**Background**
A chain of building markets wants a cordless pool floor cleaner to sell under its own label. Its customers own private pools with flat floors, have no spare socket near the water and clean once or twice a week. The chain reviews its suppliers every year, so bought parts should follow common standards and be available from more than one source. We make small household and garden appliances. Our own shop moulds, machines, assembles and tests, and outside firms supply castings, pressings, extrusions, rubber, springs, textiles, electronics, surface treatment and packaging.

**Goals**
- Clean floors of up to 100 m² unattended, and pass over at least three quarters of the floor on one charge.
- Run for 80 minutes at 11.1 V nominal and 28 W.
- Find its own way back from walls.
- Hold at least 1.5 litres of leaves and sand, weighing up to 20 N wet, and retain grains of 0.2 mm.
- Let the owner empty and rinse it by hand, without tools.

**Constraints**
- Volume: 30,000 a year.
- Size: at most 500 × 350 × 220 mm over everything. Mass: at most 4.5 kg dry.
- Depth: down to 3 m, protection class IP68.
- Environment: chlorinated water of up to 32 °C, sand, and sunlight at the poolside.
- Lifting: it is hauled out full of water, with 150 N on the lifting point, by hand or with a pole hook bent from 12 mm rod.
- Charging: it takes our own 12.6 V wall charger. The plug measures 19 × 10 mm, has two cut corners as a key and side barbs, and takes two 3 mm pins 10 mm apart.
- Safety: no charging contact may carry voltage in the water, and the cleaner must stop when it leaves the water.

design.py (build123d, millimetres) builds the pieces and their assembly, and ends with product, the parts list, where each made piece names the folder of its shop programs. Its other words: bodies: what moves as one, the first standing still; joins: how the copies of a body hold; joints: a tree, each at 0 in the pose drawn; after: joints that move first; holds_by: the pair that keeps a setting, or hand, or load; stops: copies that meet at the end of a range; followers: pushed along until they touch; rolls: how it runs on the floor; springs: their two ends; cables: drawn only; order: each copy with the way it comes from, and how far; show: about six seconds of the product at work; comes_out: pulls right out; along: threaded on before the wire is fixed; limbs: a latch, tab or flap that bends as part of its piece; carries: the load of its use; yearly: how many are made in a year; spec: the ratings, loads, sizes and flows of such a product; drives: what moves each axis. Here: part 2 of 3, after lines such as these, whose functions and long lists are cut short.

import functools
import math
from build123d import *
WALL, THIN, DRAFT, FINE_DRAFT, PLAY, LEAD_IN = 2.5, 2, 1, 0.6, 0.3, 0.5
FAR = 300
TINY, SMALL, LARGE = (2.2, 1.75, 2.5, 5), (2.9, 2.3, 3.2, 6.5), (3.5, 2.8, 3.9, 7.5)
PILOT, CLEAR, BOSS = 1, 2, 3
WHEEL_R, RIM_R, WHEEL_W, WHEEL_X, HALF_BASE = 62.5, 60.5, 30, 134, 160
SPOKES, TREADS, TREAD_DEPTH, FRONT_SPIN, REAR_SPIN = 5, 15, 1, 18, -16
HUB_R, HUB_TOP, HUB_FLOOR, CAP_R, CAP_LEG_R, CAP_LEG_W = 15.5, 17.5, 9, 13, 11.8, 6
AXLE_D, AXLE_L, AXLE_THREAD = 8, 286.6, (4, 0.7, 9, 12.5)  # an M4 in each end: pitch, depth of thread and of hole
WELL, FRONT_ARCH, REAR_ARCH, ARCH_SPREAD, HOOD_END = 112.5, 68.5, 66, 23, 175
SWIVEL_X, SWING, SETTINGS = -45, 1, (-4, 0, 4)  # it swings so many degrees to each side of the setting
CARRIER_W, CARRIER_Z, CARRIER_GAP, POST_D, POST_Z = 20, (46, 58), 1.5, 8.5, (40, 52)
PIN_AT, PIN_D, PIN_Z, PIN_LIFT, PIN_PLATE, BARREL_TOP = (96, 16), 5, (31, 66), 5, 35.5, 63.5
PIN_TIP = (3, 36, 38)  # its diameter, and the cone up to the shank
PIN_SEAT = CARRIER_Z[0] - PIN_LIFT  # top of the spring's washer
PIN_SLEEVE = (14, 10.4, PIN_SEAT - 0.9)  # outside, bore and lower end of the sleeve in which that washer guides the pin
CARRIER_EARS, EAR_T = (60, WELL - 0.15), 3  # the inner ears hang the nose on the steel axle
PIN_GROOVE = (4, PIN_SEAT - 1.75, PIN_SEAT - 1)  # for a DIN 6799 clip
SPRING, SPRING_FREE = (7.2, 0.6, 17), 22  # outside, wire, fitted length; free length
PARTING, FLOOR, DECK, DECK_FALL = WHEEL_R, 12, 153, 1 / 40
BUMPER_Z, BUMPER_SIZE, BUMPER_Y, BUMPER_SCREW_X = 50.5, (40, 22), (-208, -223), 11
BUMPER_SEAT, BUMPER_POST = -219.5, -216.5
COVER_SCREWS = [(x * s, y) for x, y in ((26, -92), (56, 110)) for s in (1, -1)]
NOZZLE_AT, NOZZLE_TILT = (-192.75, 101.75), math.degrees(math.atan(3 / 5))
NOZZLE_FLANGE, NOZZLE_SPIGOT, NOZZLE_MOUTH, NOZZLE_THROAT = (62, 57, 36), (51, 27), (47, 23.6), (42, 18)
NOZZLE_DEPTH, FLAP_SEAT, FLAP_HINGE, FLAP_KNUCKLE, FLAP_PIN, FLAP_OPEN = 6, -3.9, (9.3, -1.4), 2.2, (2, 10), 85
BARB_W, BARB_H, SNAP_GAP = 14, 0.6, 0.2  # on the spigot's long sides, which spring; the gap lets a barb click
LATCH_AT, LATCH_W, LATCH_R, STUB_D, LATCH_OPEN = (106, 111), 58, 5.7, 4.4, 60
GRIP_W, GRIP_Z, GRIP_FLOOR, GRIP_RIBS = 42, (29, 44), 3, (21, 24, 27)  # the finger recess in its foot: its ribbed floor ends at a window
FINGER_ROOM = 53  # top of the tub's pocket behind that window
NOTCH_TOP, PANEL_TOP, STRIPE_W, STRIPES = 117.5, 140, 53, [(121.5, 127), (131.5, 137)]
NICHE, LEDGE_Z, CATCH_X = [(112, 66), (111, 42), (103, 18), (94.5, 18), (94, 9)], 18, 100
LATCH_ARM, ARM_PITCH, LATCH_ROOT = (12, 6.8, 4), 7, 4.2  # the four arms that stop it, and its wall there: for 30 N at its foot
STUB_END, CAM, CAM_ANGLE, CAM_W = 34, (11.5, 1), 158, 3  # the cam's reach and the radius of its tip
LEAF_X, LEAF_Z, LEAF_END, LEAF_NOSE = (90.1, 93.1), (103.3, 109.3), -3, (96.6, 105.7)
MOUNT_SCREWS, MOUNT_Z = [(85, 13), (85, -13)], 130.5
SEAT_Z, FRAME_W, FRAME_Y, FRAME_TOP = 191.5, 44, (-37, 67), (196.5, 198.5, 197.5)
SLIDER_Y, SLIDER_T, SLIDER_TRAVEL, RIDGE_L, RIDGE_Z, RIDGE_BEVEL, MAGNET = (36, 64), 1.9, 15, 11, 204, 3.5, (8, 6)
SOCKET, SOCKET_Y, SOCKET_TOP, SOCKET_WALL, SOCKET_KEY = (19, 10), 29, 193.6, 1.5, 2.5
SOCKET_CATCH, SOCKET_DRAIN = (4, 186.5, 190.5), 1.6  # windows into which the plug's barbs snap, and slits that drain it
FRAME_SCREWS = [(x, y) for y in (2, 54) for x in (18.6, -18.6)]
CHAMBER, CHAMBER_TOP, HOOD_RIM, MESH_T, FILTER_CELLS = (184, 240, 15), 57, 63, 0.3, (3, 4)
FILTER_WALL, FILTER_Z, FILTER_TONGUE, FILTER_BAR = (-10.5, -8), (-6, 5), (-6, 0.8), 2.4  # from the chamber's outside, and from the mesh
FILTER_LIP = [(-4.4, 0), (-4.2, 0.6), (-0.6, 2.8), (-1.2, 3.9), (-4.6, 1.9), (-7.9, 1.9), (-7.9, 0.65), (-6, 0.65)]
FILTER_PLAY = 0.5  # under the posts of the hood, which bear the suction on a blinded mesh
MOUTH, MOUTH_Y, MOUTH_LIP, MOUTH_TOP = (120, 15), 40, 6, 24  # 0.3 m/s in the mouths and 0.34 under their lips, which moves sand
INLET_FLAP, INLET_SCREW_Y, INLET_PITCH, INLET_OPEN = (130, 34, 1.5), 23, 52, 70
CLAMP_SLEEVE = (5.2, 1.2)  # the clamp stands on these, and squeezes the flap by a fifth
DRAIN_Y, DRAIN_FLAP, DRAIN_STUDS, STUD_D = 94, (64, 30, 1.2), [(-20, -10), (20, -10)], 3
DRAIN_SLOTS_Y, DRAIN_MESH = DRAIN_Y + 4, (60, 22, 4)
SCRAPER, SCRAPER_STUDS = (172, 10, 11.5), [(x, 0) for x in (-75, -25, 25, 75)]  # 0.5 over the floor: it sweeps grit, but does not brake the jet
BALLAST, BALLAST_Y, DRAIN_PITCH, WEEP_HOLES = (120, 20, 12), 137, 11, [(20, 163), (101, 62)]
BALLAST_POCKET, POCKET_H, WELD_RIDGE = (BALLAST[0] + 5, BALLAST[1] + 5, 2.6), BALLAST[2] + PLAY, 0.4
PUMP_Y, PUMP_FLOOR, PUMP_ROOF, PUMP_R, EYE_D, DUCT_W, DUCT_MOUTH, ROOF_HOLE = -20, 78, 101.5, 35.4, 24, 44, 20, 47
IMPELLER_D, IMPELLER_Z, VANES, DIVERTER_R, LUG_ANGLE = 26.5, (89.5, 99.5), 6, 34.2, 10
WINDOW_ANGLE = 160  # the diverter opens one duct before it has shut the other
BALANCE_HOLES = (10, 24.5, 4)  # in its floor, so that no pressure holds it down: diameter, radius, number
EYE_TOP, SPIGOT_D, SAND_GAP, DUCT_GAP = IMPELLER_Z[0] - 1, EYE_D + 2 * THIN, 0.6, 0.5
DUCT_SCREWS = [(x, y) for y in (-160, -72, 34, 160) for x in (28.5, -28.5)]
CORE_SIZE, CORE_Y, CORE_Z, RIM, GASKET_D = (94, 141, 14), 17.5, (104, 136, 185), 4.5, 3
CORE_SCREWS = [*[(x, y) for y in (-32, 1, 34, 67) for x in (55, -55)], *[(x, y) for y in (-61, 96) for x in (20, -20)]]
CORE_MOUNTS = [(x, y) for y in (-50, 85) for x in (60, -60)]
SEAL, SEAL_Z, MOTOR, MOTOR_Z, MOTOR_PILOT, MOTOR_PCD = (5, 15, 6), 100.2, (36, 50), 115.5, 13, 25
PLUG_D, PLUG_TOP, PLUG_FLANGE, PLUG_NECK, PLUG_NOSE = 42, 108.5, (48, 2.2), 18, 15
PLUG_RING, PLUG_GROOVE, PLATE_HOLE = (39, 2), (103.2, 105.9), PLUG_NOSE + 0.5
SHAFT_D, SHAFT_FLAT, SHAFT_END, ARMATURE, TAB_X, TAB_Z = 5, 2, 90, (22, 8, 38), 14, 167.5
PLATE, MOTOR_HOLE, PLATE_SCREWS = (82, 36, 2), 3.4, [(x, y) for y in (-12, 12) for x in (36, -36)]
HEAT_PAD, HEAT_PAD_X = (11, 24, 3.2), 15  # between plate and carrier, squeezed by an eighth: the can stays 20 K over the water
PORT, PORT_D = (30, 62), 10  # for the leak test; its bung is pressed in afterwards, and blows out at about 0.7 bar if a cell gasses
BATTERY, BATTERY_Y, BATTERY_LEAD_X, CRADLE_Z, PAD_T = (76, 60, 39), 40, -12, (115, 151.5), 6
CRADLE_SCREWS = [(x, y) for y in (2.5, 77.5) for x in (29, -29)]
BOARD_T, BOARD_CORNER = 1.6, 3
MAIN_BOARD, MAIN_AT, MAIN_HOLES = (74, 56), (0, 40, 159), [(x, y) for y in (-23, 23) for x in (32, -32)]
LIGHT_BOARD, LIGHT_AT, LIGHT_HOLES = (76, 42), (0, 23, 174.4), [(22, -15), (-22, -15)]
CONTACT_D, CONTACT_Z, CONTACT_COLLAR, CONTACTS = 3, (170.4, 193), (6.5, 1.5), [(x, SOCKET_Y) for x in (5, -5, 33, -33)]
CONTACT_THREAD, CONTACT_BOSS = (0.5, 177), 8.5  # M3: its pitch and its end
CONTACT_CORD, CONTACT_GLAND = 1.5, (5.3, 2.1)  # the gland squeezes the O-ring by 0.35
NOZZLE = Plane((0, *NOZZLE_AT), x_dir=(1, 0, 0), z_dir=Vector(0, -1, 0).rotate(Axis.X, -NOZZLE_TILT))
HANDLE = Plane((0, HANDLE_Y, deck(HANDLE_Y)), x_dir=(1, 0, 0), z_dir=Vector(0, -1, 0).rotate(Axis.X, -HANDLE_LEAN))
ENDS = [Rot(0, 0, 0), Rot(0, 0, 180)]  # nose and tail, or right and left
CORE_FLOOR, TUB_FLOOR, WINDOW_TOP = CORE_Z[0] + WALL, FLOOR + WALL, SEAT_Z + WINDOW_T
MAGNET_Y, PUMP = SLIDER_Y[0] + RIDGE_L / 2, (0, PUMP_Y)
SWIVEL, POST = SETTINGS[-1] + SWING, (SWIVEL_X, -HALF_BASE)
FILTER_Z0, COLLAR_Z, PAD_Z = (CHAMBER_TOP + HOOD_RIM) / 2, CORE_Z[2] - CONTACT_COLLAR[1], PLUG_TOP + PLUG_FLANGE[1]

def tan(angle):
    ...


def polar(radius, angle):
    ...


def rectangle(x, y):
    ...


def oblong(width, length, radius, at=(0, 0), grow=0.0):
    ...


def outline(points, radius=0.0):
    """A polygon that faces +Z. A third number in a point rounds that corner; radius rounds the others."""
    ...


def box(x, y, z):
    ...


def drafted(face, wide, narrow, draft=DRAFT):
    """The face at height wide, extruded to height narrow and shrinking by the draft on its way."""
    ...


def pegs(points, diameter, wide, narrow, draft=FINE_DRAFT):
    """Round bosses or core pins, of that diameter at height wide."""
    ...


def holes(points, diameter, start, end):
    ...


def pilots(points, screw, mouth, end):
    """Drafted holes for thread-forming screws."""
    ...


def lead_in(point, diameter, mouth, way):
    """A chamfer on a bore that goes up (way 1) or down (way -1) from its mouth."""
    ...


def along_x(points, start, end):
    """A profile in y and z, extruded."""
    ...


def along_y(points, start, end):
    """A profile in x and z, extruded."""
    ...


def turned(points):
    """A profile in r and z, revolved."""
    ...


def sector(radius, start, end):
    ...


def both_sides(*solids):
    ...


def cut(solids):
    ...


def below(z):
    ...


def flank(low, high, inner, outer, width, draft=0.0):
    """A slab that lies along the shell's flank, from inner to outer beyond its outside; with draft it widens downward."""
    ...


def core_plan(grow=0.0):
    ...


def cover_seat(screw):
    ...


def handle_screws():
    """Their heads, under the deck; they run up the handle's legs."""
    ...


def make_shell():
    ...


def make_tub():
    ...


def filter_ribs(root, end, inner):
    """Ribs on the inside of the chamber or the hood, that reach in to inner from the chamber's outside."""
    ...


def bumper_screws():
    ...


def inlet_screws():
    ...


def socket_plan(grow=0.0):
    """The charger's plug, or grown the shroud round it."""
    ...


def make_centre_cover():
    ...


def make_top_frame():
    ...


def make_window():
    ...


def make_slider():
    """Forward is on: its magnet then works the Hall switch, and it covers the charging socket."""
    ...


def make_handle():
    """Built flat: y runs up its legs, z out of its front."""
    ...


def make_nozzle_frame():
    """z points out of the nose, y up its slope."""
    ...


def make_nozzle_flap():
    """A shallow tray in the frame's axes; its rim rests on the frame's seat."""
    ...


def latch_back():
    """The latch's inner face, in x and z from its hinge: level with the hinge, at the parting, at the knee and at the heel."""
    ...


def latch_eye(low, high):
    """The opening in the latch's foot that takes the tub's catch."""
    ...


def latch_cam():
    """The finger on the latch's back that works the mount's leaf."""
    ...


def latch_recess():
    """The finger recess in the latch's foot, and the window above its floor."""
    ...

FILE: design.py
def make_latch():
    """About its hinge, which runs along y."""
    half, (top, waistline, knee, heel) = LATCH_W / 2, latch_back()
    toe, sole = NICHE[3][0] - LATCH_AT[0] + 1, heel[1]
    floor, sill, head = heel[0] + GRIP_FLOOR, GRIP_Z[0] - LATCH_AT[1], FINGER_ROOM - 1.5 - LATCH_AT[1]
    backing = [(heel[0] + 0.8, sole + 1), (heel[0] + 0.8, sill), (knee[0] - 4, knee[1] + 3), (knee[0] + 1, head), (knee[0] + 1, knee[1])]
    profile = [(LATCH_R, 0), (waistline[0] + WALL, waistline[1], 200), (knee[0] + WALL, knee[1] - 0.4, 20), (heel[0] + 1.8, sole - WALL, 2),
               (toe, sole - WALL + 0.1),
               (toe, sole - 1.2), (toe + 1.2, sole - 0.07), heel, (*knee, 17.5), (*waistline, 200), top]
    reach, height, thickness = LATCH_ARM
    root = LATCH_R - 1.7
    tip, shank = (height / 2 - (root + x) * tan(DRAFT) for x in (reach, reach / 2))
    arm_profile = [(root, height / 2), (-reach, tip), (-reach, -tip), (-reach / 2, -shank), (root, -height - 0.4)]  # deepest at the plate
    curl = Solid.make_cylinder(LATCH_R, LATCH_W, Plane((0, -half, 0), z_dir=(0, 1, 0))) & box((0, LATCH_R), (-half, half), (0, LATCH_R))
    with BuildPart() as latch:
        add([along_y(profile, -half, half), curl.solid()])
        cut(along_y([(-2, 0), top, (top[0], top[0], 1.2), (-2, top[0] + 0.1)], -half, half))
        for side in (1, -1):
            for inner, outer in ((half - thickness, half + 1), (half - thickness - ARM_PITCH, half - ARM_PITCH)):
                span = sorted((side * inner, side * outer))
                arm = Plane.YZ * drafted(rectangle(span, (-2 * height, 2 * height)), LATCH_R, -reach)
                add((arm & along_y(arm_profile, -LATCH_W, LATCH_W)).solid())
        walls = Plane.YZ * drafted(rectangle((-GRIP_W / 2 - THIN, GRIP_W / 2 + THIN), (-FAR, 0)), knee[0] + 2, heel[0])
        walls -= Plane.YZ * drafted(rectangle((-GRIP_W / 2, GRIP_W / 2), (sill + 1, 0)), heel[0], knee[0] + 2)
        add([latch_cam(), (walls & along_y(backing, -half, half)).solid()])
        cut(latch_recess())
        add([along_y(shifted([(-0.5, 1), (0.7, 0.4), (0.7, -0.4), (-0.5, -1)], (floor, z - LATCH_AT[1])), 2 - GRIP_W / 2, GRIP_W / 2 - 2)
             for z in GRIP_RIBS])
        lean = 20 * tan(FINE_DRAFT)
        add(drafted(outline([(-20, lean - half), (0, -half), (20, lean - half), (20, half - lean), (0, half), (-20, half - lean)]), 20, -120, 0),
            mode=Mode.INTERSECT)
        add([Rot(angle, 0, 0) * Pos(0, 0, half - 1) * make_rod(STUB_D, STUB_END - half + 1) for angle in (90, -90)])
        cut(latch_eye(sole - 4, sole + 0.05))
    return latch.part


def pivot_forks(grow=0.0):
    (x, z), r = LATCH_AT, STUB_D / 2 + 0.12 + grow
    return along_y([(x - r, z - r, r - 0.01), (x + 6, z - r - 0.1), (x + 6, z + r + 0.1), (x - r, z + r, r - 0.01)], -LATCH_W, LATCH_W)


def latch_stop():
    """The angle bar that the open latch's arms meet, in x and z."""
    edge = [Vector(-reach, -LATCH_ARM[1] / 2 + (reach + LATCH_R - 1.7) * tan(DRAFT)).rotate(Axis.Z, LATCH_OPEN) + Vector(LATCH_AT)
            for reach in (8, LATCH_ARM[0] - 0.5)]
    (x1, top), (x2, z2) = ((p.X, p.Y) for p in edge)
    front, back, foot = x2 + 4.2, x2 - 7, top - 6.4
    return [(x1, top), (x2, z2), (x2, foot + 2.3), (back, foot + 2.2), (back, foot + 0.15), (front, foot), (front, top + 0.05)]


def mount_leaf():
    """The spring that stands across from the mount's rear cheek, and the nose at its free end."""
    (back, face), (x, z), (low, high) = LEAF_X, LEAF_NOSE, LEAF_Z
    leaf = Plane.YZ * drafted(rectangle((LEAF_END, LATCH_W / 2 + 2), LEAF_Z), face, back, 0)
    nose = along_y([(face, low), (x + 0.3, z, 1), (face, high)], -FAR, FAR)
    return leaf + (nose & Plane.YZ * drafted(rectangle((LEAF_END, -LEAF_END), (0, FAR)), face, x + 1))


def leaf_room():
    """Lies clear in front of the leaf."""
    return Plane.YZ * drafted(rectangle((LEAF_END, LATCH_W / 2 + 0.7), LEAF_Z), LEAF_X[1], WELL, -DRAFT)


def make_latch_mount():
    """Lies behind the flank."""
    (x, z), half, inside = LATCH_AT, LATCH_W / 2 + PLAY, -WALL - 0.1
    cheeks = [Plane.YZ * drafted(rectangle(sorted((side * half, side * (half + 3.5))), (z - 15, MOUNT_Z - 4)), x + 4, LEAF_X[0] - 1)
              for side in (1, -1)]
    tab = Plane.YZ * drafted(rectangle((-24, 24), (MOUNT_Z - WALL - 0.15, MOUNT_Z + 0.15)), x, MOUNT_SCREWS[0][0] - 5, FINE_DRAFT)
    with BuildPart() as mount:
        add([flank(NOTCH_TOP + 2, PANEL_TOP - 1.5, inside - THIN, inside, 2 * half + 5), *cheeks, tab, along_y(latch_stop(), -half - 1, half + 1)])
        cut([flank(PARTING, DECK, inside, 20, FAR), pivot_forks(), leaf_room(), *holes(MOUNT_SCREWS, SMALL[CLEAR], MOUNT_Z - 4, MOUNT_Z + 1)])
        add(mount_leaf())
        add([flank(low + 0.15, high - 0.15, inside - 1, -0.3, STRIPE_W - 0.4) for low, high in STRIPES])
        cut([flank(low + 1.8, high - 1.8, inside - THIN - 0.5, inside + 0.3, STRIPE_W - 4) for low, high in STRIPES])
    return mount.part


def make_bumper():
    """z points forward from its back, y up."""
    depth, seat, post = (BUMPER_Y[0] - y for y in (BUMPER_Y[1], BUMPER_SEAT, BUMPER_POST))
    screws = bumper_screws()
    with BuildPart() as room:
        add(drafted(oblong(*BUMPER_SIZE, 8, grow=-THIN), 0, depth - THIN, 5))
        fillet(room.faces().sort_by(Axis.Z)[-1].edges(), 3)
        cut(pegs(screws, 9.4, depth, post))
    with BuildPart() as bumper:
        add(drafted(oblong(*BUMPER_SIZE, 8), 0, depth, 5))
        fillet(bumper.faces().sort_by(Axis.Z)[-1].edges(), 5)
        crown = along_x([(-10.4, 5), (10.4, 5), (9.6, depth + 2.5, 8), (-9.6, depth + 2.5, 8)], -10, 10)
        add([(drafted(rectangle((x - 1.4, x + 1.4), (-12, 12)), 5, depth + 3) & crown).solid() for x in (-4.8, 0, 4.8)])
        cut(room.part)
        cut([*pegs(screws, 6.2, depth + 1, seat), *holes(screws, SMALL[CLEAR], post, seat)])
    return bumper.part


# ---------------------------------------------------------------- running gear

def make_wheel():
    """z points outward from the middle of the tread."""
    half, back, inner = WHEEL_W / 2, WELL + PLAY - WHEEL_X, RIM_R - 1.8
    dish = [(inner - 0.3, -1), (47, -4), (45, -10.5), (HUB_R + 0.5, -10.5)]

    def spoke(z, root, neck, tip):
        return Pos(0, 0, z) * outline([(12, -root), (40, -neck), (inner + 0.6, -tip), (inner + 0.6, tip), (40, neck), (12, root)])

    with BuildPart() as wheel:
        add(turned([(0, -half), (RIM_R, -half), (WHEEL_R - 0.5, -6), (WHEEL_R, 0), (WHEEL_R - 0.5, 6), (RIM_R, half), (inner, half), *dish,
                    (HUB_R, HUB_TOP, 1), (CAP_R + 0.25, HUB_TOP), (CAP_R + 0.1, HUB_FLOOR), (0, HUB_FLOOR)]))
        blade = Solid.make_loft([spoke(-11, 9, 1.9, 1.5).outer_wire(), spoke(half - 1, 6.5, 1.1, 0.9).outer_wire()], ruled=True)
        blade = blade - holes([(0, 0)], 2 * HUB_R - 2, -half, half)[0]
        hollow = Solid.make_loft([(Pos(0, 0, z) * outline([(start, -root), (end, -0.6), (end, 0.6), (start, root)])).outer_wire()
                                  for z, start, root, end in ((-half, HUB_R + 0.3, 6.2, 37.5), (half - 3.2, HUB_R + 0.7, 3.5, 32))], ruled=True)
        with PolarLocations(0, SPOKES):
            add(blade)
        cut(turned([(0, -half), (inner, -half), (inner - 0.3, -3.5), (49, -6), (46.8, -13), (CAP_R + 0.6, -13),
                    (CAP_R + 0.3, HUB_FLOOR - WALL), (0, HUB_FLOOR - WALL)]))
        with PolarLocations(0, SPOKES):
            cut(hollow)
        add(pegs([(0, 0)], 13.4, HUB_FLOOR - 1, back))
        cut([*(pegs([(0, 0)], AXLE_D + 0.5, end, (back + HUB_FLOOR) / 2)[0] for end in (back, HUB_FLOOR)), lead_in((0, 0), AXLE_D + 0.5, back, 1),
             *both_sides(box((CAP_LEG_R - 2.4, CAP_LEG_R + 0.1), (-CAP_LEG_W / 2 - PLAY, CAP_LEG_W / 2 + PLAY), (HUB_FLOOR - WALL, HUB_FLOOR)))])
        layer = turned([(RIM_R - TREAD_DEPTH * 0.7, half + 1), (WHEEL_R - TREAD_DEPTH * 1.2, 0), (WHEEL_R + 2, 0), (WHEEL_R + 2, half + 1)])
        pocket = (along_x([(-7, 1.5, 2), (7, 1.5, 2), (11.5, half + 1), (-11.5, half + 1)], RIM_R - 6, WHEEL_R + 1) & layer).solid()
        with PolarLocations(0, TREADS):
            cut([pocket, Rot(0, 0, 180 / TREADS) * pocket.mirror(Plane.XY)])
    return wheel.part


def cap_legs(spread, start, end):
    """The width of the cap's legs and of their slots, which change by spread on the way down."""
    top, half = HUB_TOP + 1, CAP_LEG_W / 2 + max(spread, 0) * 4
    return along_x([(-half - spread, 0), (half + spread, 0), (half, top), (-half, top)], start, end)


def make_hub_cap():
    """In the wheel's axes. Skirt and legs are."""
    top, catch = HUB_TOP + 1.5, HUB_FLOOR - WALL - SNAP_GAP
    leg = along_y([(CAP_LEG_R - 1.7, top - 1), (CAP_LEG_R, top - 1), (CAP_LEG_R, catch), (CAP_LEG_R + 0.6, catch), (CAP_LEG_R + 0.6, catch - 0.5),
                   (CAP_LEG_R - 0.4, catch - 2.5), (CAP_LEG_R - 1.4, catch - 2.5)], -CAP_R, CAP_R)
    with BuildPart() as cap:
        add(turned([(0, top + 0.5), (6, top + 0.4, 60), (CAP_R - 0.1, top - 0.2, 1), (CAP_R, top - THIN), (CAP_R - 0.15, HUB_FLOOR),
                    (CAP_R - 1.5, HUB_FLOOR),
                    (CAP_R - 1.7, top - THIN), (0, top - THIN + 0.4)]))
        cut(cap_legs(0.3, -FAR, FAR) & below(top - THIN))
        add(both_sides((leg & cap_legs(-0.3, 0, FAR)).solid()))
    return cap.part


def make_axle():
    (d, pitch, thread, depth), end = AXLE_THREAD, AXLE_L / 2
    r = (d - pitch) / 2
    hole = turned([(0, end), (d / 2, end), (d / 2, end - thread), (r, end - thread), (r, end - depth + r * tan(31)), (0, end - depth)])
    with BuildPart() as axle:
        Cylinder(AXLE_D / 2, AXLE_L)
        chamfer(axle.edges().filter_by(GeomType.CIRCLE), LEAD_IN)
        cut([hole, hole.mirror(Plane.XY)])
    return axle.part


def make_axle_carrier():
    """A trough along x that turns on the tub's post; its origin lies on the floor under the axle's middle."""
    (low, high), half, (inner, outer), (barrel, bore, mouth) = CARRIER_Z, CARRIER_W / 2, CARRIER_EARS, PIN_SLEEVE
    hub = (SWIVEL_X, 0)
    ear = along_x([(-half + 0.2, high), (half - 0.2, high), (7, PARTING + 7, 6), (-7, PARTING + 7, 6)], 0, FAR)
    with BuildPart() as carrier:
        add([drafted(rectangle((-WELL, WELL), (-half, half)), low, high, FINE_DRAFT),
             *both_sides(*((ear & drafted(rectangle((x - EAR_T, x), (-FAR, FAR)), high, PARTING + 8, FINE_DRAFT)).solid() for x in CARRIER_EARS)),
             *pegs([PIN_AT], barrel, low, BARREL_TOP - 3), *pegs([PIN_AT], barrel, low, mouth), *holes([PIN_AT], 7.6, BARREL_TOP - 4, BARREL_TOP)])
        bays = ((1, inner - EAR_T), (inner, 84), (86, outer - EAR_T))
        cut(both_sides(*(drafted(oblong(b - a, CARRIER_W - 2 * WALL, 1, ((a + b) / 2, 0)), high, low + WALL, FINE_DRAFT) for a, b in bays)))
        add([*pegs([hub], 13.6, low + 1, POST_Z[1]), *pegs([hub], 13.6, low + 1, POST_Z[0])])
        cut([*pegs([hub], POST_D + PLAY, *POST_Z), lead_in(hub, POST_D + PLAY, POST_Z[0], 1),
             *pegs([PIN_AT], bore, mouth, low), *pegs([PIN_AT], 8.4, low, PIN_SEAT + SPRING[2]), *holes([PIN_AT], PIN_D + PLAY, low, BARREL_TOP),
             Solid.make_cylinder(AXLE_D / 2 + 0.1, 2 * FAR, Plane((-FAR, 0, PARTING), z_dir=(1, 0, 0)))])
    return carrier.part


def pin_shank():
    """The setting pin from its tip up to its full diameter, in r and z."""
    tip, cone, full = PIN_TIP
    return [(0, PIN_Z[0]), (tip / 2 - 0.4, PIN_Z[0]), (tip / 2, PIN_Z[0] + 0.7), (tip / 2, cone), (PIN_D / 2, full)]


def make_setting_pin():
    r, (neck, low, high) = PIN_D / 2, PIN_GROOVE
    with BuildPart() as pin:
        add(turned([*pin_shank(), (r, low), (neck / 2, low), (neck / 2, high), (r, high), (r, BARREL_TOP),
                    (2 * r, BARREL_TOP, 0.4), (2 * r, PIN_Z[1], 0.8), (0, PIN_Z[1])]))
    return pin.part


def make_pin_spring():
    return ring(SPRING[0] - 2 * SPRING[1], SPRING[0], SPRING[2])


# ---------------------------------------------------------------- inside the tub

def inlet_plan(length):
    return oblong(INLET_FLAP[0], length, 3, (0, INLET_SCREW_Y - 5 + length / 2))


def make_inlet_flap():
    with BuildPart() as flap:
        extrude(inlet_plan(INLET_FLAP[1]), INLET_FLAP[2])
        cut(holes(inlet_screws()[:3], CLAMP_SLEEVE[0] + 0.2, 0, INLET_FLAP[2]))
    return flap.part


def make_flap_clamp():
    with BuildPart() as bar:
        add([drafted(inlet_plan(10), 0, 4), *holes(inlet_screws()[:3], CLAMP_SLEEVE[0], 0, -CLAMP_SLEEVE[1])])
        cut([drafted(oblong(INLET_FLAP[0] - 3.2, 6.8, 1.4, (0, INLET_SCREW_Y)), 4, THIN), *holes(inlet_screws()[:3], SMALL[CLEAR], -THIN, THIN)])
    return bar.part


def studs(points):
    """Pull-through studs for the tub's floor, from its underside."""
    stud = turned([(0, -0.5), (STUD_D / 2, -0.5), (STUD_D / 2, WALL), (STUD_D / 2 + 0.7, WALL), (STUD_D / 2 + 0.7, WALL + 0.5), (0.8, WALL + 3.5),
                   (0, WALL + 3.5)])
    return [Pos(p) * stud for p in points]


def make_drain_flap():
    with BuildPart() as flap:
        extrude(oblong(*DRAIN_FLAP[:2], 4), -DRAIN_FLAP[2])
        add(studs(DRAIN_STUDS))
    return flap.part


def make_drain_mesh():
    """Keeps the dirt in while the water runs out, which presses it on the floor."""
    with BuildPart() as mesh:
        extrude(oblong(*DRAIN_MESH), MESH_T)
    return mesh.part


def make_scraper():
    length, width, height = SCRAPER
    with BuildPart() as scraper:
        add([drafted(oblong(length, width, 3), 0, -THIN), drafted(oblong(length - 4, 1.6, 0.6), -1, -height, 2), *studs(SCRAPER_STUDS)])
    return scraper.part


def make_ballast():
    with BuildPart() as bar:
        Box(*BALLAST, align=(Align.CENTER, Align.CENTER, Align.MIN))
    return bar.part


def make_ballast_lid():
    """The ridge under it melts in the ultrasonic weld."""
    with BuildPart() as lid:
        add(drafted(oblong(*BALLAST_POCKET, grow=1.8), -THIN, THIN))
        cut(drafted(oblong(*BALLAST_POCKET, grow=0.15), -THIN, 0))
        add(drafted(oblong(*BALLAST_POCKET, grow=-0.6), 0, -WELD_RIDGE, 30) - drafted(oblong(*BALLAST_POCKET, grow=-1.2), -WELD_RIDGE, 0, 30))
    return lid.part


def make_filter_mesh():
    with BuildPart() as mesh:
        extrude(oblong(*CHAMBER, grow=FILTER_TONGUE[0] - 1), MESH_T)
    return mesh.part


def filter_bars():
    """x of the bars along the filter, and y of those across it."""
    return [[(size + 2 * FILTER_WALL[0]) * (k / cells - 0.5) for k in range(1, cells)] for size, cells in zip(CHAMBER, FILTER_CELLS)]


def make_filter_frame():
    """z = 0 is the underside of the mesh, whose edge is moulded in."""
    (inner, outer), high, (tongue, thick), (xs, ys) = FILTER_WALL, FILTER_Z[1], FILTER_TONGUE, filter_bars()
    width, length = (size + inner + outer for size in CHAMBER[:2])
    with BuildPart() as frame:
        for end in FILTER_Z:
            add(drafted(oblong(*CHAMBER, grow=outer), 0, end) - drafted(oblong(*CHAMBER, grow=inner + 0.1), end, 0))
        add(drafted(oblong(*CHAMBER, grow=tongue), -thick, thick, 0) - drafted(oblong(*CHAMBER, grow=outer - 1), -thick, thick, 0))
        add([*(drafted(oblong(FILTER_BAR, length, 0.5, (x, 0)), 0, high) for x in xs),
             *(drafted(oblong(width, FILTER_BAR, 0.5, (0, y)), 0, high) for y in ys)])
        add(drafted(oblong(40, 2, 0.8, (0, ys[-1])), high - 1, high + 8))  # finger grip
        cut(make_filter_mesh())
    return frame.part


def make_filter_seal():
    section = FILTER_LIP + [(out, -z) for out, z in FILTER_LIP[:0:-1]]
    with BuildPart() as seal:
        sweep(Plane.XZ * outline(shifted(section, (CHAMBER[0] / 2, 0))), oblong(*CHAMBER).outer_wire())
    return seal.part


# ---------------------------------------------------------------- pump

def duct_line(level, side, past=0.0):
    """y and z from nose to tail: level at that height, and rising at each end to the nozzle, side off its axis."""
    end = NOZZLE.from_local_coords((0, side, past - NOZZLE_DEPTH - DUCT_GAP))
    half = [(end.Y, end.Z), (end.Y + (end.Z - level) / tan(NOZZLE_TILT), level)]
    return half + [(-y, z) for y, z in half[::-1]]


def duct(wall, past=0.0, sink=0.0):
    """The pump chamber and both ducts: their water, or with a wall their outside."""
    roof = PUMP_ROOF + (WALL * wall / THIN)
    side = duct_line(PUMP_FLOOR - sink, -DUCT_MOUTH / 2 - sink, past) + duct_line(roof, DUCT_MOUTH / 2 + wall, past)[::-1]
    half = DUCT_W / 2 + wall
    plan = drafted(rectangle((-half, half), (-FAR, FAR)), PUMP_FLOOR - 2, PUMP_ROOF + 15)
    return (plan.fuse(*pegs([PUMP], 2 * (PUMP_R + wall), PUMP_FLOOR - 2, PUMP_ROOF + 15)) & along_x(side, -FAR, FAR)).solid()


def make_pump_cover():
    with BuildPart() as cover:
        add([duct(THIN), *pegs(DUCT_SCREWS, SMALL[BOSS], PUMP_FLOOR, PUMP_FLOOR + 9),
             *(drafted(oblong(6, 2, 0.5, (x * 0.88, y)), PUMP_FLOOR, PUMP_FLOOR + 8) for x, y in DUCT_SCREWS)])
        cut([duct(0, 1, 1), *pilots(DUCT_SCREWS, SMALL, PUMP_FLOOR, PUMP_FLOOR + 9), *holes([PUMP], ROOF_HOLE, PUMP_ROOF - 1, CORE_Z[0]),
             Pos(PUMP) * drafted(sector(DIVERTER_R + 0.6, -LUG_ANGLE / 2, 180 + LUG_ANGLE / 2), PUMP_ROOF - 1, CORE_Z[0],
                                 0)])  # its ends stop the diverter
    return cover.part


def make_pump_base():
    """The hood over the filter, and the floor of the pump and its ducts."""
    under, top = PUMP_FLOOR - THIN, CORE_Z[1] - 3
    floor, stop, (xs, ys) = duct_line(PUMP_FLOOR, -DUCT_MOUTH / 2), FILTER_Z0 + FILTER_Z[1] + FILTER_PLAY, filter_bars()
    with BuildPart() as base:
        add([drafted(oblong(*CHAMBER, grow=0.4), PUMP_FLOOR, HOOD_RIM),
             along_x(floor + [(y, z - (THIN if z == PUMP_FLOOR else 2.3)) for y, z in floor[::-1]], -DUCT_W / 2 - 11, DUCT_W / 2 + 11)])
        cut(drafted(oblong(*CHAMBER, grow=-THIN), HOOD_RIM, under))
        add([*filter_ribs(under + 1, stop, FILTER_WALL[0] - 1), *pegs([(x, y) for x in xs for y in ys], 4, under + 1, stop)])
        add([*pegs(CORE_MOUNTS, 16, under + 1, top, 1.5), *pegs([PUMP], SPIGOT_D, PUMP_FLOOR, EYE_TOP),
             *both_sides(*(drafted(oblong(1.8, b - a, 0.6, (DUCT_W / 2 + THIN + 1.1, (a + b) / 2)), under + 1, PUMP_FLOOR + 3)
                           for a, b in ((-153, -79), (41, 153))))])
        cut([*pegs(CORE_MOUNTS, 12, under, top - THIN, 1.5), *holes(CORE_MOUNTS, LARGE[CLEAR], top - 4, top),
             *holes(DUCT_SCREWS, SMALL[CLEAR], under, PUMP_FLOOR), *pegs([PUMP], EYE_D, EYE_TOP, under)])
        add(drafted(rectangle((-EYE_D / 2 - 1, EYE_D / 2 + 1), (PUMP_Y - 1, PUMP_Y + 1)), under, under + 5))  # finger guard
    return base.part


def diverter_window():
    ends = ((PUMP_FLOOR + SAND_GAP + THIN, WINDOW_ANGLE / 2 - 1), (CORE_Z[0], WINDOW_ANGLE / 2))
    return Solid.make_loft([(Pos(0, 0, z) * sector(DIVERTER_R + 2, -90 - half, -90 + half)).outer_wire() for z, half in ends], ruled=True)


def make_diverter():
    """Its window faces the nose. The swirl turns it with 0.02 N m or more, against 0.005 of friction on its spigot."""
    low, top, hub = PUMP_FLOOR + SAND_GAP, PUMP_ROOF - SAND_GAP, SPIGOT_D + 2 * PLAY + 2 * THIN
    with BuildPart() as sleeve:
        add([*pegs([(0, 0)], 2 * DIVERTER_R, top, low), drafted(sector(DIVERTER_R, -LUG_ANGLE / 2, LUG_ANGLE / 2), top, CORE_Z[0] - 0.7, 0)])
        cut([*pegs([(0, 0)], 2 * (DIVERTER_R - THIN), CORE_Z[0], low + THIN, DRAFT), diverter_window()])
        add([*pegs([(0, 0)], hub, low, EYE_TOP - 0.5), *holes([(0, 0)], hub, PUMP_FLOOR, low)])
        cut(pegs([(0, 0)], SPIGOT_D + 2 * PLAY + 0.1, PUMP_FLOOR, EYE_TOP, DRAFT))
        with PolarLocations(BALANCE_HOLES[1], BALANCE_HOLES[2], 45):
            cut(holes([(0, 0)], BALANCE_HOLES[0], low, low + THIN))
        with PolarLocations(0, 3, 0, 270):  # vanes that catch the swirl
            add(drafted(oblong(11, 2, 0.6, (DIVERTER_R - 6.5, 0)), low + 1, top - 2, FINE_DRAFT))
    return sleeve.part


def make_impeller():
    (low, top), r = IMPELLER_Z, IMPELLER_D / 2
    with BuildPart() as impeller:
        add([*holes([(0, 0)], IMPELLER_D, top - THIN, top), *pegs([(0, 0)], 10, top - 1, SHAFT_END - THIN)])
        with PolarLocations(0, VANES):
            add(drafted(rectangle((3, r - 0.1), (-0.75, 0.75)), top - THIN, low, FINE_DRAFT))
        flat = along_y([(SHAFT_FLAT + 0.02, SHAFT_END), (SHAFT_D, SHAFT_END), (SHAFT_D, top), (SHAFT_FLAT + 0.12, top)], -SHAFT_D, SHAFT_D)
        cut([pegs([(0, 0)], SHAFT_D + 0.24, top, SHAFT_END)[0] - flat, lead_in((0, 0), SHAFT_D + 0.2, top, -1),
             *holes([(0, 0)], MOTOR_HOLE, SHAFT_END - THIN, SHAFT_END)])
    return impeller.part


# ---------------------------------------------------------------- dry core

def lugs(points, diameter):
    """The core's rim with a lug out to each point."""
    with BuildSketch() as plan:
        add(core_plan(RIM))
        for x, y in points:
            root = (max(min(x, CORE_SIZE[0] / 2 - 12), -CORE_SIZE[0] / 2 + 12),
                    max(min(y, CORE_Y + CORE_SIZE[1] / 2 - 12), CORE_Y - CORE_SIZE[1] / 2 + 12))
            SlotCenterPoint(root, (x, y), diameter)
    return plan.face()


def make_core_housing():
    (bottom, rim), bore = CORE_Z[:2], PLUG_D + PLAY
    motor, plate = [PUMP], [(x, PUMP_Y + y) for x, y in PLATE_SCREWS]
    with BuildPart() as housing:
        add(drafted(core_plan(), rim, bottom))
        fillet(housing.faces().sort_by(Axis.Z)[0].edges(), 3)
        add([drafted(core_plan(RIM), rim, rim - 4.4), drafted(lugs(CORE_MOUNTS, 12), rim, rim - 3, 0), drafted(lugs(CORE_SCREWS, 5), rim, rim - 3, 0),
             *pegs(CORE_SCREWS, SMALL[BOSS], rim, rim - 8)])
        cut([drafted(core_plan(-WALL), rim, CORE_FLOOR),
             drafted(core_plan(2.9), rim, rim - 0.8 * GASKET_D, 0) - drafted(core_plan(-0.9), rim, bottom, 0)])
        add([*holes(motor, ROOF_HOLE, bottom + 1, PLUG_TOP), *holes(motor, ROOF_HOLE - 0.4, bottom, PUMP_ROOF),
             *pegs(plate, SMALL[BOSS], bottom + 1, MOTOR_Z - PLATE[2]), *pegs(CRADLE_SCREWS, SMALL[BOSS], bottom + 1, CRADLE_Z[0])])
        cut([*pegs(motor, bore, PLUG_TOP, PUMP_ROOF), *pegs(motor, bore + 1.2, PLUG_TOP, PLUG_TOP - 2, 22),  # the cone leads the O-ring in
             *pilots(plate, SMALL, MOTOR_Z - PLATE[2], bottom + 1.4), *pilots(CRADLE_SCREWS, SMALL, CRADLE_Z[0], CORE_FLOOR),
             *pilots(CORE_SCREWS, SMALL, rim, rim - 8), *holes(CORE_MOUNTS, LARGE[CLEAR], rim - 3, rim)])
    return housing.part


def carrier_outside():
    """The seal carrier from its wet face up to its nose, in r and z, without its groove."""
    r, flange, neck, nose = PLUG_D / 2, PLUG_FLANGE[0] / 2, PLUG_NECK / 2, PLUG_NOSE / 2
    shoulder, top = MOTOR_Z - PLATE[2] - PLAY, MOTOR_Z - 0.1
    return [(r - LEAD_IN, SEAL_Z), (r, SEAL_Z + LEAD_IN), (r, PLUG_TOP), (flange, PLUG_TOP), (flange, PAD_Z), (neck, PAD_Z), (neck, shoulder),
            (nose, shoulder), (nose, top - 0.3), (nose - 0.3, top)]


def carrier_bore():
    """From the wet face up: the seat of two DIN 3760 seals, which the water presses home, and that of a 545 motor's pilot."""
    seat, pilot, floor, top = SEAL[1] / 2, MOTOR_PILOT / 2 + 0.03, SEAL_Z + 2 * SEAL[2], MOTOR_Z - 0.1
    return [(seat + LEAD_IN, SEAL_Z), (seat, SEAL_Z + 1), (seat, floor), (pilot, floor), (pilot, top - 0.3), (pilot + 0.3, top)]


def make_seal_carrier():
    with BuildPart() as carrier:
        add(turned(carrier_outside() + carrier_bore()[::-1]))
        cut(Pos(0, 0, PLUG_GROOVE[0]) * ring(PLUG_RING[0], PLUG_FLANGE[0], PLUG_GROOVE[1] - PLUG_GROOVE[0]))
    return carrier.part


def make_core_gasket():
    with BuildPart() as gasket:
        path = core_plan(1).outer_wire()
        sweep(Plane(path @ 0, z_dir=path % 0) * Face(Wire.make_circle(GASKET_D / 2)), path)
    return gasket.part


def hexagon(flats):
    return outline([polar(flats / math.sqrt(3), 60 * k) for k in range(6)])

def socket_windows(end):
    """Where the plug's barbs catch, from in front of the shroud back to end."""
    width, low, high = SOCKET_CATCH
    return box((-width / 2, width / 2), (SOCKET_Y - SOCKET[1] / 2 - SOCKET_WALL - 1, end), (low, high))


def make_core_lid():
    """Clear, for the lamps. The two charge pins and the two water electrodes pass through it, each in an O-ring under its collar."""
    rim, top = CORE_Z[1:]
    board = [(x, LIGHT_AT[1] + y) for x, y in LIGHT_HOLES]
    with BuildPart() as room:
        add(drafted(core_plan(-WALL - PLAY - THIN), rim - 3, top - WALL))
        fillet(room.faces().sort_by(Axis.Z)[-1].edges(), 1.5)
    with BuildPart() as lid:
        add(drafted(core_plan(-WALL), rim, top))
        fillet(lid.faces().sort_by(Axis.Z)[-1].edges(), 4)
        add([drafted(lugs(CORE_SCREWS, 7), rim, rim + 3, 0), drafted(core_plan(-WALL - PLAY), rim, rim - 3, 5)])
        cut(room.part)
        add([*pegs(board, SMALL[BOSS], top - 1, LIGHT_AT[2] + BOARD_T), *pegs(CONTACTS, CONTACT_BOSS, top - 1, LIGHT_AT[2] + BOARD_T),
             *pegs(board, 6.4, top - 1, top + 1.5), drafted(socket_plan(SOCKET_WALL), top, SOCKET_TOP, FINE_DRAFT)])
        cut([drafted(socket_plan(0.2), SOCKET_TOP, top, FINE_DRAFT), socket_windows(SOCKET_Y + SOCKET[1]),
             drafted(oblong(2 * SOCKET[0], SOCKET_DRAIN, 0.5, (0, SOCKET_Y + 1)), SOCKET_TOP, top, FINE_DRAFT)])
        cut([*holes(CORE_SCREWS, SMALL[CLEAR], rim, rim + 3), *pilots(board, SMALL, LIGHT_AT[2] + BOARD_T, top + 1.5 - THIN),
             *(drafted(Pos(p) * hexagon(CONTACT_COLLAR[0] + 0.1), top, COLLAR_Z, 0) for p in CONTACTS),
             *holes(CONTACTS, CONTACT_GLAND[0], COLLAR_Z, COLLAR_Z - CONTACT_GLAND[1]), *holes(CONTACTS, CONTACT_D + 0.2, LIGHT_AT[2], top),
             *holes([PORT], PORT_D, top - WALL, top)])
    return lid.part


def make_contact_pin():
    """Its hexagon keeps it from turning while its nut draws the light board up."""
    r, (foot, tip) = CONTACT_D / 2, CONTACT_Z
    with BuildPart() as pin:
        add([turned([(0, foot), (r, foot, 0.3), (r, tip, 0.8), (0, tip)]), drafted(hexagon(CONTACT_COLLAR[0]), COLLAR_Z, CORE_Z[2], 0)])
    return pin.part


def motor_screws():
    return [(0, MOTOR_PCD / 2), (0, -MOTOR_PCD / 2)]


def make_motor_plate():
    with BuildPart() as plate:
        extrude(oblong(*PLATE[:2], 4), PLATE[2])
        Hole(PLATE_HOLE / 2)
        with Locations(*motor_screws()):  # the two M3 of a 545 motor's face
            Hole(MOTOR_HOLE / 2)
        with Locations(*PLATE_SCREWS):
            Hole(SMALL[CLEAR] / 2)
    return plate.part


def lead_notch():
    """Lets the battery's lead out of the cradle."""
    return drafted(oblong(14, 9, 2, (BATTERY_LEAD_X, BATTERY_Y + BATTERY[1] / 2)), CRADLE_Z[1] + 1, CRADLE_Z[0] + 4)


def make_battery_cradle():
    (low, top), size = CRADLE_Z, (*BATTERY[:2], 2)
    board = [(x, MAIN_AT[1] + y) for x, y in MAIN_HOLES]
    with BuildPart() as cradle:
        add([drafted(oblong(*size, (0, BATTERY_Y), THIN + 0.7), low, top, FINE_DRAFT), *pegs(board, SMALL[BOSS], top - 1, MAIN_AT[2]),
             *(drafted(oblong(8, 12, 3.9, (x, y + math.copysign(2, BATTERY_Y - y))), low, low + THIN, 0) for x, y in CRADLE_SCREWS)])
        cut([drafted(oblong(*size, (0, BATTERY_Y), 0.7), low, top - THIN, FINE_DRAFT), *holes(CRADLE_SCREWS, SMALL[CLEAR], low, low + THIN),
             *pilots(board, SMALL, MAIN_AT[2], top - THIN), lead_notch()])
    return cradle.part


def make_battery_pad():
    with BuildPart() as pad:
        extrude(oblong(BATTERY[0] - 20, BATTERY[1] - 16, 4), PAD_T)
    return pad.part


def make_main_board():
    with BuildPart() as board:
        extrude(oblong(*MAIN_BOARD, BOARD_CORNER), BOARD_T)
        with Locations(*MAIN_HOLES):
            Hole(SMALL[CLEAR] / 2)
    return board.part


def light_contacts():
    return [(x, y - LIGHT_AT[1]) for x, y in CONTACTS]


def make_light_board():
    with BuildPart() as board:
        extrude(oblong(*LIGHT_BOARD, BOARD_CORNER), BOARD_T)
        with Locations(*LIGHT_HOLES):
            Hole(SMALL[CLEAR] / 2)
        with Locations(*light_contacts()):
            Hole(CONTACT_D / 2 + 0.1)
    return board.part


# ---------------------------------------------------------------- bought parts

def ring(bore, outside, thickness):
    with BuildPart() as washer:
        add(turned([(bore / 2, 0), (outside / 2, 0), (outside / 2, thickness), (bore / 2, thickness)]))
    return washer.part


def make_screw(d, length, tapping=True):
    """A pan head with a cross recess."""
    head, high = (1.9 * d, 0.83 * d) if tapping else {3: (5.6, 2.4), 4: (8, 3.1)}[d]
    tip = [(0.1 * d, -length), (d / 2, 0.8 * d - length)] if tapping else [(0.38 * d, -length), (d / 2, 0.12 * d - length)]
    with BuildPart() as screw:
        add(turned([(0, -length), *tip, (d / 2, 0), (head / 2, 0), (head / 2, high, 0.5 * high), (0, high)]))
        with PolarLocations(0, 2, 0, 180):
            cut(along_y([(-0.2 * d, 0.4 * high), (0.2 * d, 0.4 * high), (0.5 * d, high), (-0.5 * d, high)], -0.1 * d, 0.1 * d))
    return screw.part


def make_clip(groove, outside, thickness):
    with BuildPart() as clip:
        add(ring(groove, outside, thickness))
        cut(drafted(outline([(0, -0.42 * groove), (outside, -0.5 * groove), (outside, 0.5 * groove), (0, 0.42 * groove)]), 0, thickness, 0))
    return clip.part


def make_rod(d, length):
    with BuildPart() as rod:
        Cylinder(d / 2, length, align=(Align.CENTER, Align.CENTER, Align.MIN))
        chamfer(rod.edges().filter_by(GeomType.CIRCLE), 0.2)
    return rod.part


def make_o_ring(bore, cord):
    with BuildPart() as o_ring:
        Torus((bore + cord) / 2, cord / 2)
    return o_ring.part


def make_contact_nut():
    """An M3 nut on its captive spring washer."""
    with BuildPart() as nut:
        add([ring(CONTACT_D + 0.2, 6.5, 0.5), drafted(hexagon(5.5), 0.5, 2.9, 0)])
        cut(holes([(0, 0)], CONTACT_D, 0, 2.9))
    return nut.part


def make_bung():
    """z = 0 is the underside of its head."""
    r = PORT_D / 2 + 0.2
    with BuildPart() as bung:
        add(turned([(0, 1.5), (r + 2, 1.5, 0.7), (r + 2, 0), (r, 0), (r, -WALL), (r - 0.7, -5), (0, -5)]))
    return bung.part


def make_motor():
    """z = 0 is its face; the shaft points down."""
    r, length = MOTOR[0] / 2, MOTOR[1]
    with BuildPart() as motor:
        add(turned([(SHAFT_D / 2 + 0.03, -3), (MOTOR_PILOT / 2, -3), (MOTOR_PILOT / 2, 0), (r, 0, 1), (r, 10), (r + 0.8, 10), (r + 0.8, 36), (r, 36),
                    (r, length, 1),
                    (MOTOR_PILOT / 2, length), (MOTOR_PILOT / 2, length + 3), (SHAFT_D / 2 + 0.03, length + 3)]))
        add(both_sides(box((TAB_X - 0.25, TAB_X + 0.25), (-2, 2), (length - 1, TAB_Z + 1 - MOTOR_Z))))
        cut([*holes(motor_screws(), 3, 0, 5), *holes([(0, 0)], ARMATURE[0] + 1, ARMATURE[1] - 1, ARMATURE[2] + 1)])
    return motor.part


def make_motor_rotor():
    end = SHAFT_END - MOTOR_Z
    with BuildPart() as rotor:
        add([*holes([(0, 0)], SHAFT_D, end, MOTOR[1] + 3), *holes([(0, 0)], *ARMATURE)])
        chamfer(rotor.edges().sort_by(Axis.Z)[0], 0.3)
        cut([box((SHAFT_FLAT, SHAFT_D), (-SHAFT_D, SHAFT_D), (end, end + 10)), *holes([(0, 0)], 3, end, end + 8)])
    return rotor.part


def make_shaft_seal():
    bore, outside, high = (size / k for size, k in zip(SEAL, (2, 2, 1)))
    with BuildPart() as seal:
        add(turned([(outside + 0.12, 0), (outside + 0.12, high), (bore + 0.6, high), (bore - 0.2, 1.5), (bore + 0.4, 0.8), (bore + 1.6, 0.8),
                    (bore + 1.8, high - 1.4), (outside - 1.4, high - 1.4), (outside - 1.4, 0)]))
    return seal.part


def make_heat_pad():
    with BuildPart() as pad:
        Box(*HEAT_PAD, align=(Align.CENTER, Align.CENTER, Align.MIN))
    return pad.part


def make_pack(size, radius):
    with BuildPart() as pack:
        Box(*size, align=(Align.CENTER, Align.CENTER, Align.MIN))
        fillet(pack.edges(), radius)
    return pack.part


# ---------------------------------------------------------------- assembly

def down(points, z):
    return [Pos(*p[:2], z) for p in points]


def up(points, z):
    return [Pos(*p[:2], z) * Rot(180, 0, 0) for p in points]


def shifted(points, at):
    return [(x + at[0], y + at[1]) for x, y in points]


def named(name, *numbers):
    return [f"{name}-{n}" for n in numbers]


def run(name, first, last):
    return named(name, *range(first, last + 1))


HUBS = [Pos(side * WHEEL_X, y, WHEEL_R) * Rot(-spin, 0, 0) * Rot(0, side * 90, 0) * Rot(0, 0, 90 + side * 90)
        for y, spin in ((-HALF_BASE, FRONT_SPIN), (HALF_BASE, REAR_SPIN)) for side in (1, -1)]
NOZZLES = [end * NOZZLE.location for end in ENDS]
LATCHES = [end * Pos(LATCH_AT[0], 0, LATCH_AT[1]) for end in ENDS]
PIN = (PIN_AT[0], PIN_AT[1] - HALF_BASE)
BUMPER = Pos(0, BUMPER_Y[0], BUMPER_Z) * Rot(90, 0, 0)
CLAMP_Z = MOUTH_TOP + CLAMP_SLEEVE[1]
DESICCANT = (16, 30, 6)

if __name__ == "__main__":
    wheel, cap, axle, frame, flap = make_wheel(), make_hub_cap(), make_axle(), make_nozzle_frame(), make_nozzle_flap()
    latch, mount, contact, hinge_pin = make_latch(), make_latch_mount(), make_contact_pin(), make_rod(*FLAP_PIN)
    inlet, clamp, drain, ballast, ballast_lid = make_inlet_flap(), make_flap_clamp(), make_drain_flap(), make_ballast(), make_ballast_lid()
    washer, wheel_screw, seal = ring(4.3, 12, 1), make_screw(AXLE_THREAD[0], 8, False), make_shaft_seal()
    contact_ring, contact_nut = make_o_ring(CONTACT_D, CONTACT_CORD), make_contact_nut()
    screw, long, large, tiny = (make_screw(size[0], length) for size, length in ((SMALL, 9.5), (SMALL, 13), (LARGE, 13), (TINY, 6.5)))
    motor_screw, drain_mesh, heat_pad = make_screw(3, 5, False), make_drain_mesh(), make_heat_pad()
    assembly = Compound(children=[
        Location() * make_tub(),  # Tub-1
        Location() * make_shell(),  # Shell-1
        Location() * make_centre_cover(),  # Centre cover-1
        Location() * make_top_frame(),  # Top frame-1
        Location() * make_window(),  # Window-1
        Location() * make_slider(),  # Slider-1
        Pos(0, MAGNET_Y, WINDOW_TOP + 0.3) * make_rod(*MAGNET),  # Magnet-1
        HANDLE.location * make_handle(),  # Handle-1
        *[place * frame for place in NOZZLES],  # Nozzle frame
        *[place * flap for place in NOZZLES],  # Nozzle flap
        *[place * Pos(side * (NOZZLE_SPIGOT[0] / 2 - 0.3), *FLAP_HINGE) * Rot(0, -side * 90, 0) * hinge_pin for place in NOZZLES
          for side in (1, -1)],  # Flap pin
        *[place * latch for place in LATCHES],  # Latch
        *[end * mount for end in ENDS],  # Latch mount
        BUMPER * make_bumper(),  # Bumper-1
        *[hub * wheel for hub in HUBS],  # Wheel
        *[hub * cap for hub in HUBS],  # Hub cap
        *[hub * Pos(0, 0, AXLE_L / 2 - WHEEL_X) * washer for hub in HUBS],  # Wheel washer
        *[hub * Pos(0, 0, AXLE_L / 2 - WHEEL_X + 1) * wheel_screw for hub in HUBS],  # Wheel screw
        *[Pos(0, y, WHEEL_R) * Rot(0, 90, 0) * axle for y in (-HALF_BASE, HALF_BASE)],  # Axle
        Pos(0, -HALF_BASE) * make_axle_carrier(),  # Axle carrier-1
        Pos(*POST, POST_Z[1] + PLAY) * washer,  # Swivel washer-1
        Pos(PIN) * make_setting_pin(),  # Setting pin-1
        Pos(*PIN, PIN_SEAT) * make_pin_spring(),  # Pin spring-1
        Pos(*PIN, PIN_SEAT - 1) * ring(5.3, 10, 1),  # Pin washer-1
        Pos(*PIN, PIN_GROOVE[1] + 0.03) * make_clip(PIN_GROOVE[0], 9, 0.7),  # Pin clip-1
        *[end * Pos(0, 0, MOUTH_TOP) * inlet for end in ENDS],  # Inlet flap
        *[end * Pos(0, 0, CLAMP_Z) * clamp for end in ENDS],  # Flap clamp
        *[end * Pos(0, DRAIN_Y, FLOOR) * drain for end in ENDS],  # Drain flap
        *[end * Pos(0, DRAIN_SLOTS_Y, TUB_FLOOR) * drain_mesh for end in ENDS],  # Drain mesh
        Pos(0, 0, FLOOR) * make_scraper(),  # Scraper-1
        *[end * Pos(0, BALLAST_Y, TUB_FLOOR) * ballast for end in ENDS],  # Ballast
        *[end * Pos(0, BALLAST_Y, TUB_FLOOR + POCKET_H + WELD_RIDGE) * ballast_lid for end in ENDS],  # Ballast lid
        Pos(0, 0, FILTER_Z0) * make_filter_frame(),  # Filter frame-1
        Pos(0, 0, FILTER_Z0) * make_filter_mesh(),  # Filter mesh-1
        Pos(0, 0, FILTER_Z0) * make_filter_seal(),  # Filter seal-1
        Location() * make_pump_base(),  # Pump base-1
        Location() * make_pump_cover(),  # Pump cover-1
        Pos(PUMP) * make_diverter(),  # Diverter-1
        Pos(PUMP) * make_impeller(),  # Impeller-1
        Location() * make_core_housing(),  # Core housing-1
        Pos(0, 0, CORE_Z[1] - 0.3 * GASKET_D) * make_core_gasket(),  # Core gasket-1
        Location() * make_core_lid(),  # Core lid-1
        *[Pos(p) * contact for p in CONTACTS],  # Contact pin
        *[place * contact_ring for place in down(CONTACTS, COLLAR_Z - CONTACT_GLAND[1] / 2)],  # Contact ring
        *[place * contact_nut for place in up(CONTACTS, LIGHT_AT[2])],  # Contact nut
        Pos(*PORT, CORE_Z[2]) * make_bung(),  # Bung-1
        Pos(PUMP) * make_seal_carrier(),  # Seal carrier-1
        Pos(*PUMP, sum(PLUG_GROOVE) / 2) * make_o_ring(*PLUG_RING),  # Carrier ring-1
        *[Pos(*PUMP, SEAL_Z + k * SEAL[2]) * seal for k in (1, 0)],  # Shaft seal
        Pos(*PUMP, MOTOR_Z) * make_motor(),  # Motor-1
        Pos(*PUMP, MOTOR_Z) * make_motor_rotor(),  # Motor rotor-1
        Pos(*PUMP, MOTOR_Z - PLATE[2]) * make_motor_plate(),  # Motor plate-1
        *[Pos(x, PUMP_Y, PAD_Z) * heat_pad for x in (HEAT_PAD_X, -HEAT_PAD_X)],  # Heat pad
        Pos(0, BATTERY_Y, CORE_FLOOR) * make_pack(BATTERY, 3),  # Battery-1
        Pos(0, BATTERY_Y, CORE_FLOOR + BATTERY[2]) * make_battery_pad(),  # Battery pad-1
        Location() * make_battery_cradle(),  # Battery cradle-1
        Pos(MAIN_AT) * make_main_board(),  # Main board-1
        Pos(LIGHT_AT) * make_light_board(),  # Light board-1
        Pos(30, PUMP_Y - 4, CORE_Z[2] - WALL - DESICCANT[2]) * make_pack(DESICCANT, 2),  # Desiccant-1
        *[place * screw for place in down(CORE_SCREWS, CORE_Z[1] + 3)],  # Screw
        *[place * screw for place in down(CRADLE_SCREWS, CRADLE_Z[0] + THIN)],  # Screw
        *[place * screw for place in down(shifted(MAIN_HOLES, MAIN_AT), MAIN_AT[2] + BOARD_T)],  # Screw
        *[place * screw for place in up(shifted(LIGHT_HOLES, LIGHT_AT), LIGHT_AT[2])],  # Screw
        *[place * screw for place in up(DUCT_SCREWS, PUMP_FLOOR - THIN)],  # Screw
        *[place * screw for place in down(inlet_screws(), CLAMP_Z + THIN)],  # Screw
        *[BUMPER * place * screw for place in down(bumper_screws(), BUMPER_Y[0] - BUMPER_SEAT)],  # Screw
        *[place * screw for place in down(shifted(PLATE_SCREWS, PUMP), MOTOR_Z)],  # Screw
        *[up([p], cover_seat(p))[0] * long for p in COVER_SCREWS],  # Long screw
        *[end * place * long for end in ENDS for place in up(MOUNT_SCREWS, MOUNT_Z - WALL)],  # Long screw
        *[place * large for place in handle_screws()],  # Large screw
        *[place * large for place in up(CORE_MOUNTS, CORE_Z[1] - 3 - THIN)],  # Large screw
        Pos(*POST, POST_Z[1] + PLAY + 1) * large,  # Large screw
        *[place * tiny for place in up(FRAME_SCREWS, SEAT_Z - THIN)],  # Frame screw
        *[place * motor_screw for place in up(shifted(motor_screws(), PUMP), MOTOR_Z - PLATE[2])],  # Motor screw
        up([PUMP], SHAFT_END - THIN)[0] * make_screw(3, 8, False),  # Impeller screw-1
    ])

GREY, DARK, BLUE, BLACK = "#868c92 plastic", "#38383a plastic", "#0aa5e0 plastic", "black plastic"
X, Y, Z, BACK_X, BACK_Y, BACK_Z = [1, 0, 0], [0, 1, 0], [0, 0, 1], [-1, 0, 0], [0, -1, 0], [0, 0, -1]
WHEELS = ["front right wheel", "front left wheel", "rear right wheel", "rear left wheel"]
DETENTS = [("right detent", 1), ("left detent", -1)]
LEAVES = ["right leaf", "left leaf"]
LIFT = 60  # until the top is clear of the tub
MOTOR_NAME = "DC motor 545, 11.1 V 28 W, 0.055 N m at 3200 rpm, 5 mm stainless shaft with a flat, hardened to 55 HRC or more under the seals"


def made(name, material, finish):
    return {name: {"folder": name.lower().replace(" ", "_"), "material": material, "finish": finish}}


def stainless(name):
    return {"bought": name, "material": "stainless steel 316"}


def put(copies, way, travel=60):
    return {"put": [copies] if isinstance(copies, str) else copies, "from": list(way), "travel": travel}


def point(place, *local):
    return list((place * Pos(*local)).position)


def heading(place, *local):
    return list((place * Pos(*local)).position - place.position)


def on_board(at, plug, x, y, z):
    return [at[0] + plug[0] + x, at[1] + plug[1] + y, at[2] + BOARD_T + z]


def lead(d, colour, *points):
    return {"d": d, "finish": f"{colour} plastic", "through": [["top", list(at), list(way)] for at, way in points]}


def nozzle_steps(k):
    place = NOZZLES[k - 1]
    return [{"group": f"nozzle {k}", "steps": [{"put": [f"Nozzle frame-{k}"]}, put(f"Nozzle flap-{k}", heading(place, 0, 0, 1), 15),
                                               put(f"Flap pin-{2 * k - 1}", heading(place, 1, 0, 0), 20),
                                               put(f"Flap pin-{2 * k}", heading(place, -1, 0, 0), 20)]},
            put(f"@nozzle {k}", heading(place, 0, 0, 1), 40)]


def latch_steps(k):
    end = ENDS[k - 1]
    return [{"group": f"latch {k}", "steps": [{"put": [f"Latch-{k}"]}, put(f"Latch mount-{k}", heading(end, -1, 0, 0), 30)]},
            {"put": [f"@latch {k}"], "path": [heading(end, -4, 0, 0), [0, 0, -100]]},
            put(named("Long screw", 2 * k + 3, 2 * k + 4), BACK_Z, 80)]


def wheel_steps(k):
    out = heading(HUBS[k - 1], 0, 0, 1)
    return [put(f"Wheel-{k}", out, 45), put(f"Wheel washer-{k}", out, 20), put(f"Wheel screw-{k}", out, 25), put(f"Hub cap-{k}", out, 25)]


product = {
    "name": "Cordless pool cleaner",
    "yearly": 30000,
    "pieces": {
        **made("Tub", "ASA", DARK),
        **made("Shell", "ASA", GREY),
        **made("Centre cover", "ASA", GREY),
        **made("Top frame", "ASA", BLUE),
        **made("Window", "PC", "#23262e plastic"),  # smoked, so that the lamps shine through
        **made("Slider", "ASA", BLUE),
        **made("Handle", "ASA", BLUE),
        **made("Nozzle frame", "ASA", BLUE),
        **made("Nozzle flap", "ASA", BLUE),
        **made("Latch", "ASA", BLUE),
        **made("Latch mount", "ASA", BLUE),
        **made("Bumper", "ASA", DARK),
        **made("Wheel", "PP", DARK),
        **made("Hub cap", "PP", BLUE),
        **made("Axle", "stainless steel 316", "stainless steel"),
        **made("Axle carrier", "acetal (POM)", BLACK),
        **made("Setting pin", "stainless steel 316", "stainless steel"),
        **made("Pin spring", "stainless steel 304", "stainless steel"),
        **made("Inlet flap", "silicone", "white rubber"),
        **made("Flap clamp", "ABS", DARK),
        **made("Drain flap", "silicone", "grey rubber"),
        **made("Drain mesh", "fabric", "white fabric"),  # woven polyester, 150 microns
        **made("Scraper", "TPE", "black rubber"),
        **made("Ballast", "mild steel S235", "zinc steel"),
        **made("Ballast lid", "ASA", DARK),
        **made("Filter frame", "PP", "white plastic"),
        **made("Filter mesh", "fabric", "white fabric"),  # woven polyester, 150 microns
        **made("Filter seal", "silicone", "grey rubber"),
        **made("Pump base", "ABS", BLACK),
        **made("Pump cover", "ABS", BLACK),
        **made("Diverter", "acetal (POM)", "white plastic"),
        **made("Impeller", "PP-GF30", "#e8c860 plastic"),
        **made("Core housing", "PC-ABS", BLACK),
        **made("Core gasket", "silicone", "#c8502a rubber"),
        **made("Core lid", "PC", "clear"),
        **made("Contact pin", "stainless steel 316", "stainless steel"),
        **made("Seal carrier", "aluminium 6061-T6", "aluminium"),
        **made("Motor plate", "aluminium 5052-H32", "aluminium"),
        **made("Battery cradle", "PC-ABS V0", BLACK),
        **made("Battery pad", "foam", "black foam"),
        **made("Main board", "FR4", "green"),
        **made("Light board", "FR4", "green"),
        "Motor": {"bought": MOTOR_NAME, "material": "steel", "finish": "zinc steel", "grams": 105,
                  "threads": [{"male": False, "d": 3, "pitch": 0.5, "from": [*p, 0], "to": [*p, 5]} for p in motor_screws()]},
        "Motor rotor": {"bought": MOTOR_NAME, "material": "steel", "finish": "stainless steel", "grams": 70,  # laminations on a stainless shaft
                        "threads": [{"male": False, "d": 3, "pitch": 0.5, "from": [0, 0, SHAFT_END - MOTOR_Z],
                                     "to": [0, 0, SHAFT_END - MOTOR_Z + 8]}]},
        "Shaft seal": {"bought": "radial shaft seal DIN 3760 5 x 15 x 6, FKM, stainless spring", "material": "rubber FKM", "finish": "black rubber",
                       "grams": 2},
        "Battery": {"bought": "lithium-polymer battery pack 3S 11.1 V 6 Ah with protection board and thermistor", "material": "PVC",
                    "finish": "#2050b0 plastic", "grams": 440},
        "Heat pad": {"bought": "self-adhesive thermal gap pad 11 x 24 x 3.2, 3 W/m K", "material": "silicone", "finish": "#8fa8c0 rubber",
                     "grams": 2.5},
        "Desiccant": {"bought": "self-adhesive silica gel sachet 3 g", "material": "card", "finish": "white paper",
                      "grams": 3},
        "Magnet": {"bought": "MAGNET 8x6"}, "Contact ring": {"bought": "ORING 3x1.5"}, "Carrier ring": {"bought": "ORING 39x2"},
        "Contact nut": {**stainless("nut M3 with captive spring washer, A4"), "finish": "stainless steel", "grams": 0.5,
                        "threads": [{"male": False, "d": CONTACT_D, "pitch": CONTACT_THREAD[0], "from": [0, 0, 0.5], "to": [0, 0, 2.9]}]},
        "Bung": {"bought": "silicone blanking bung for a 10 mm hole", "material": "silicone", "finish": "#c8502a rubber", "grams": 0.7},
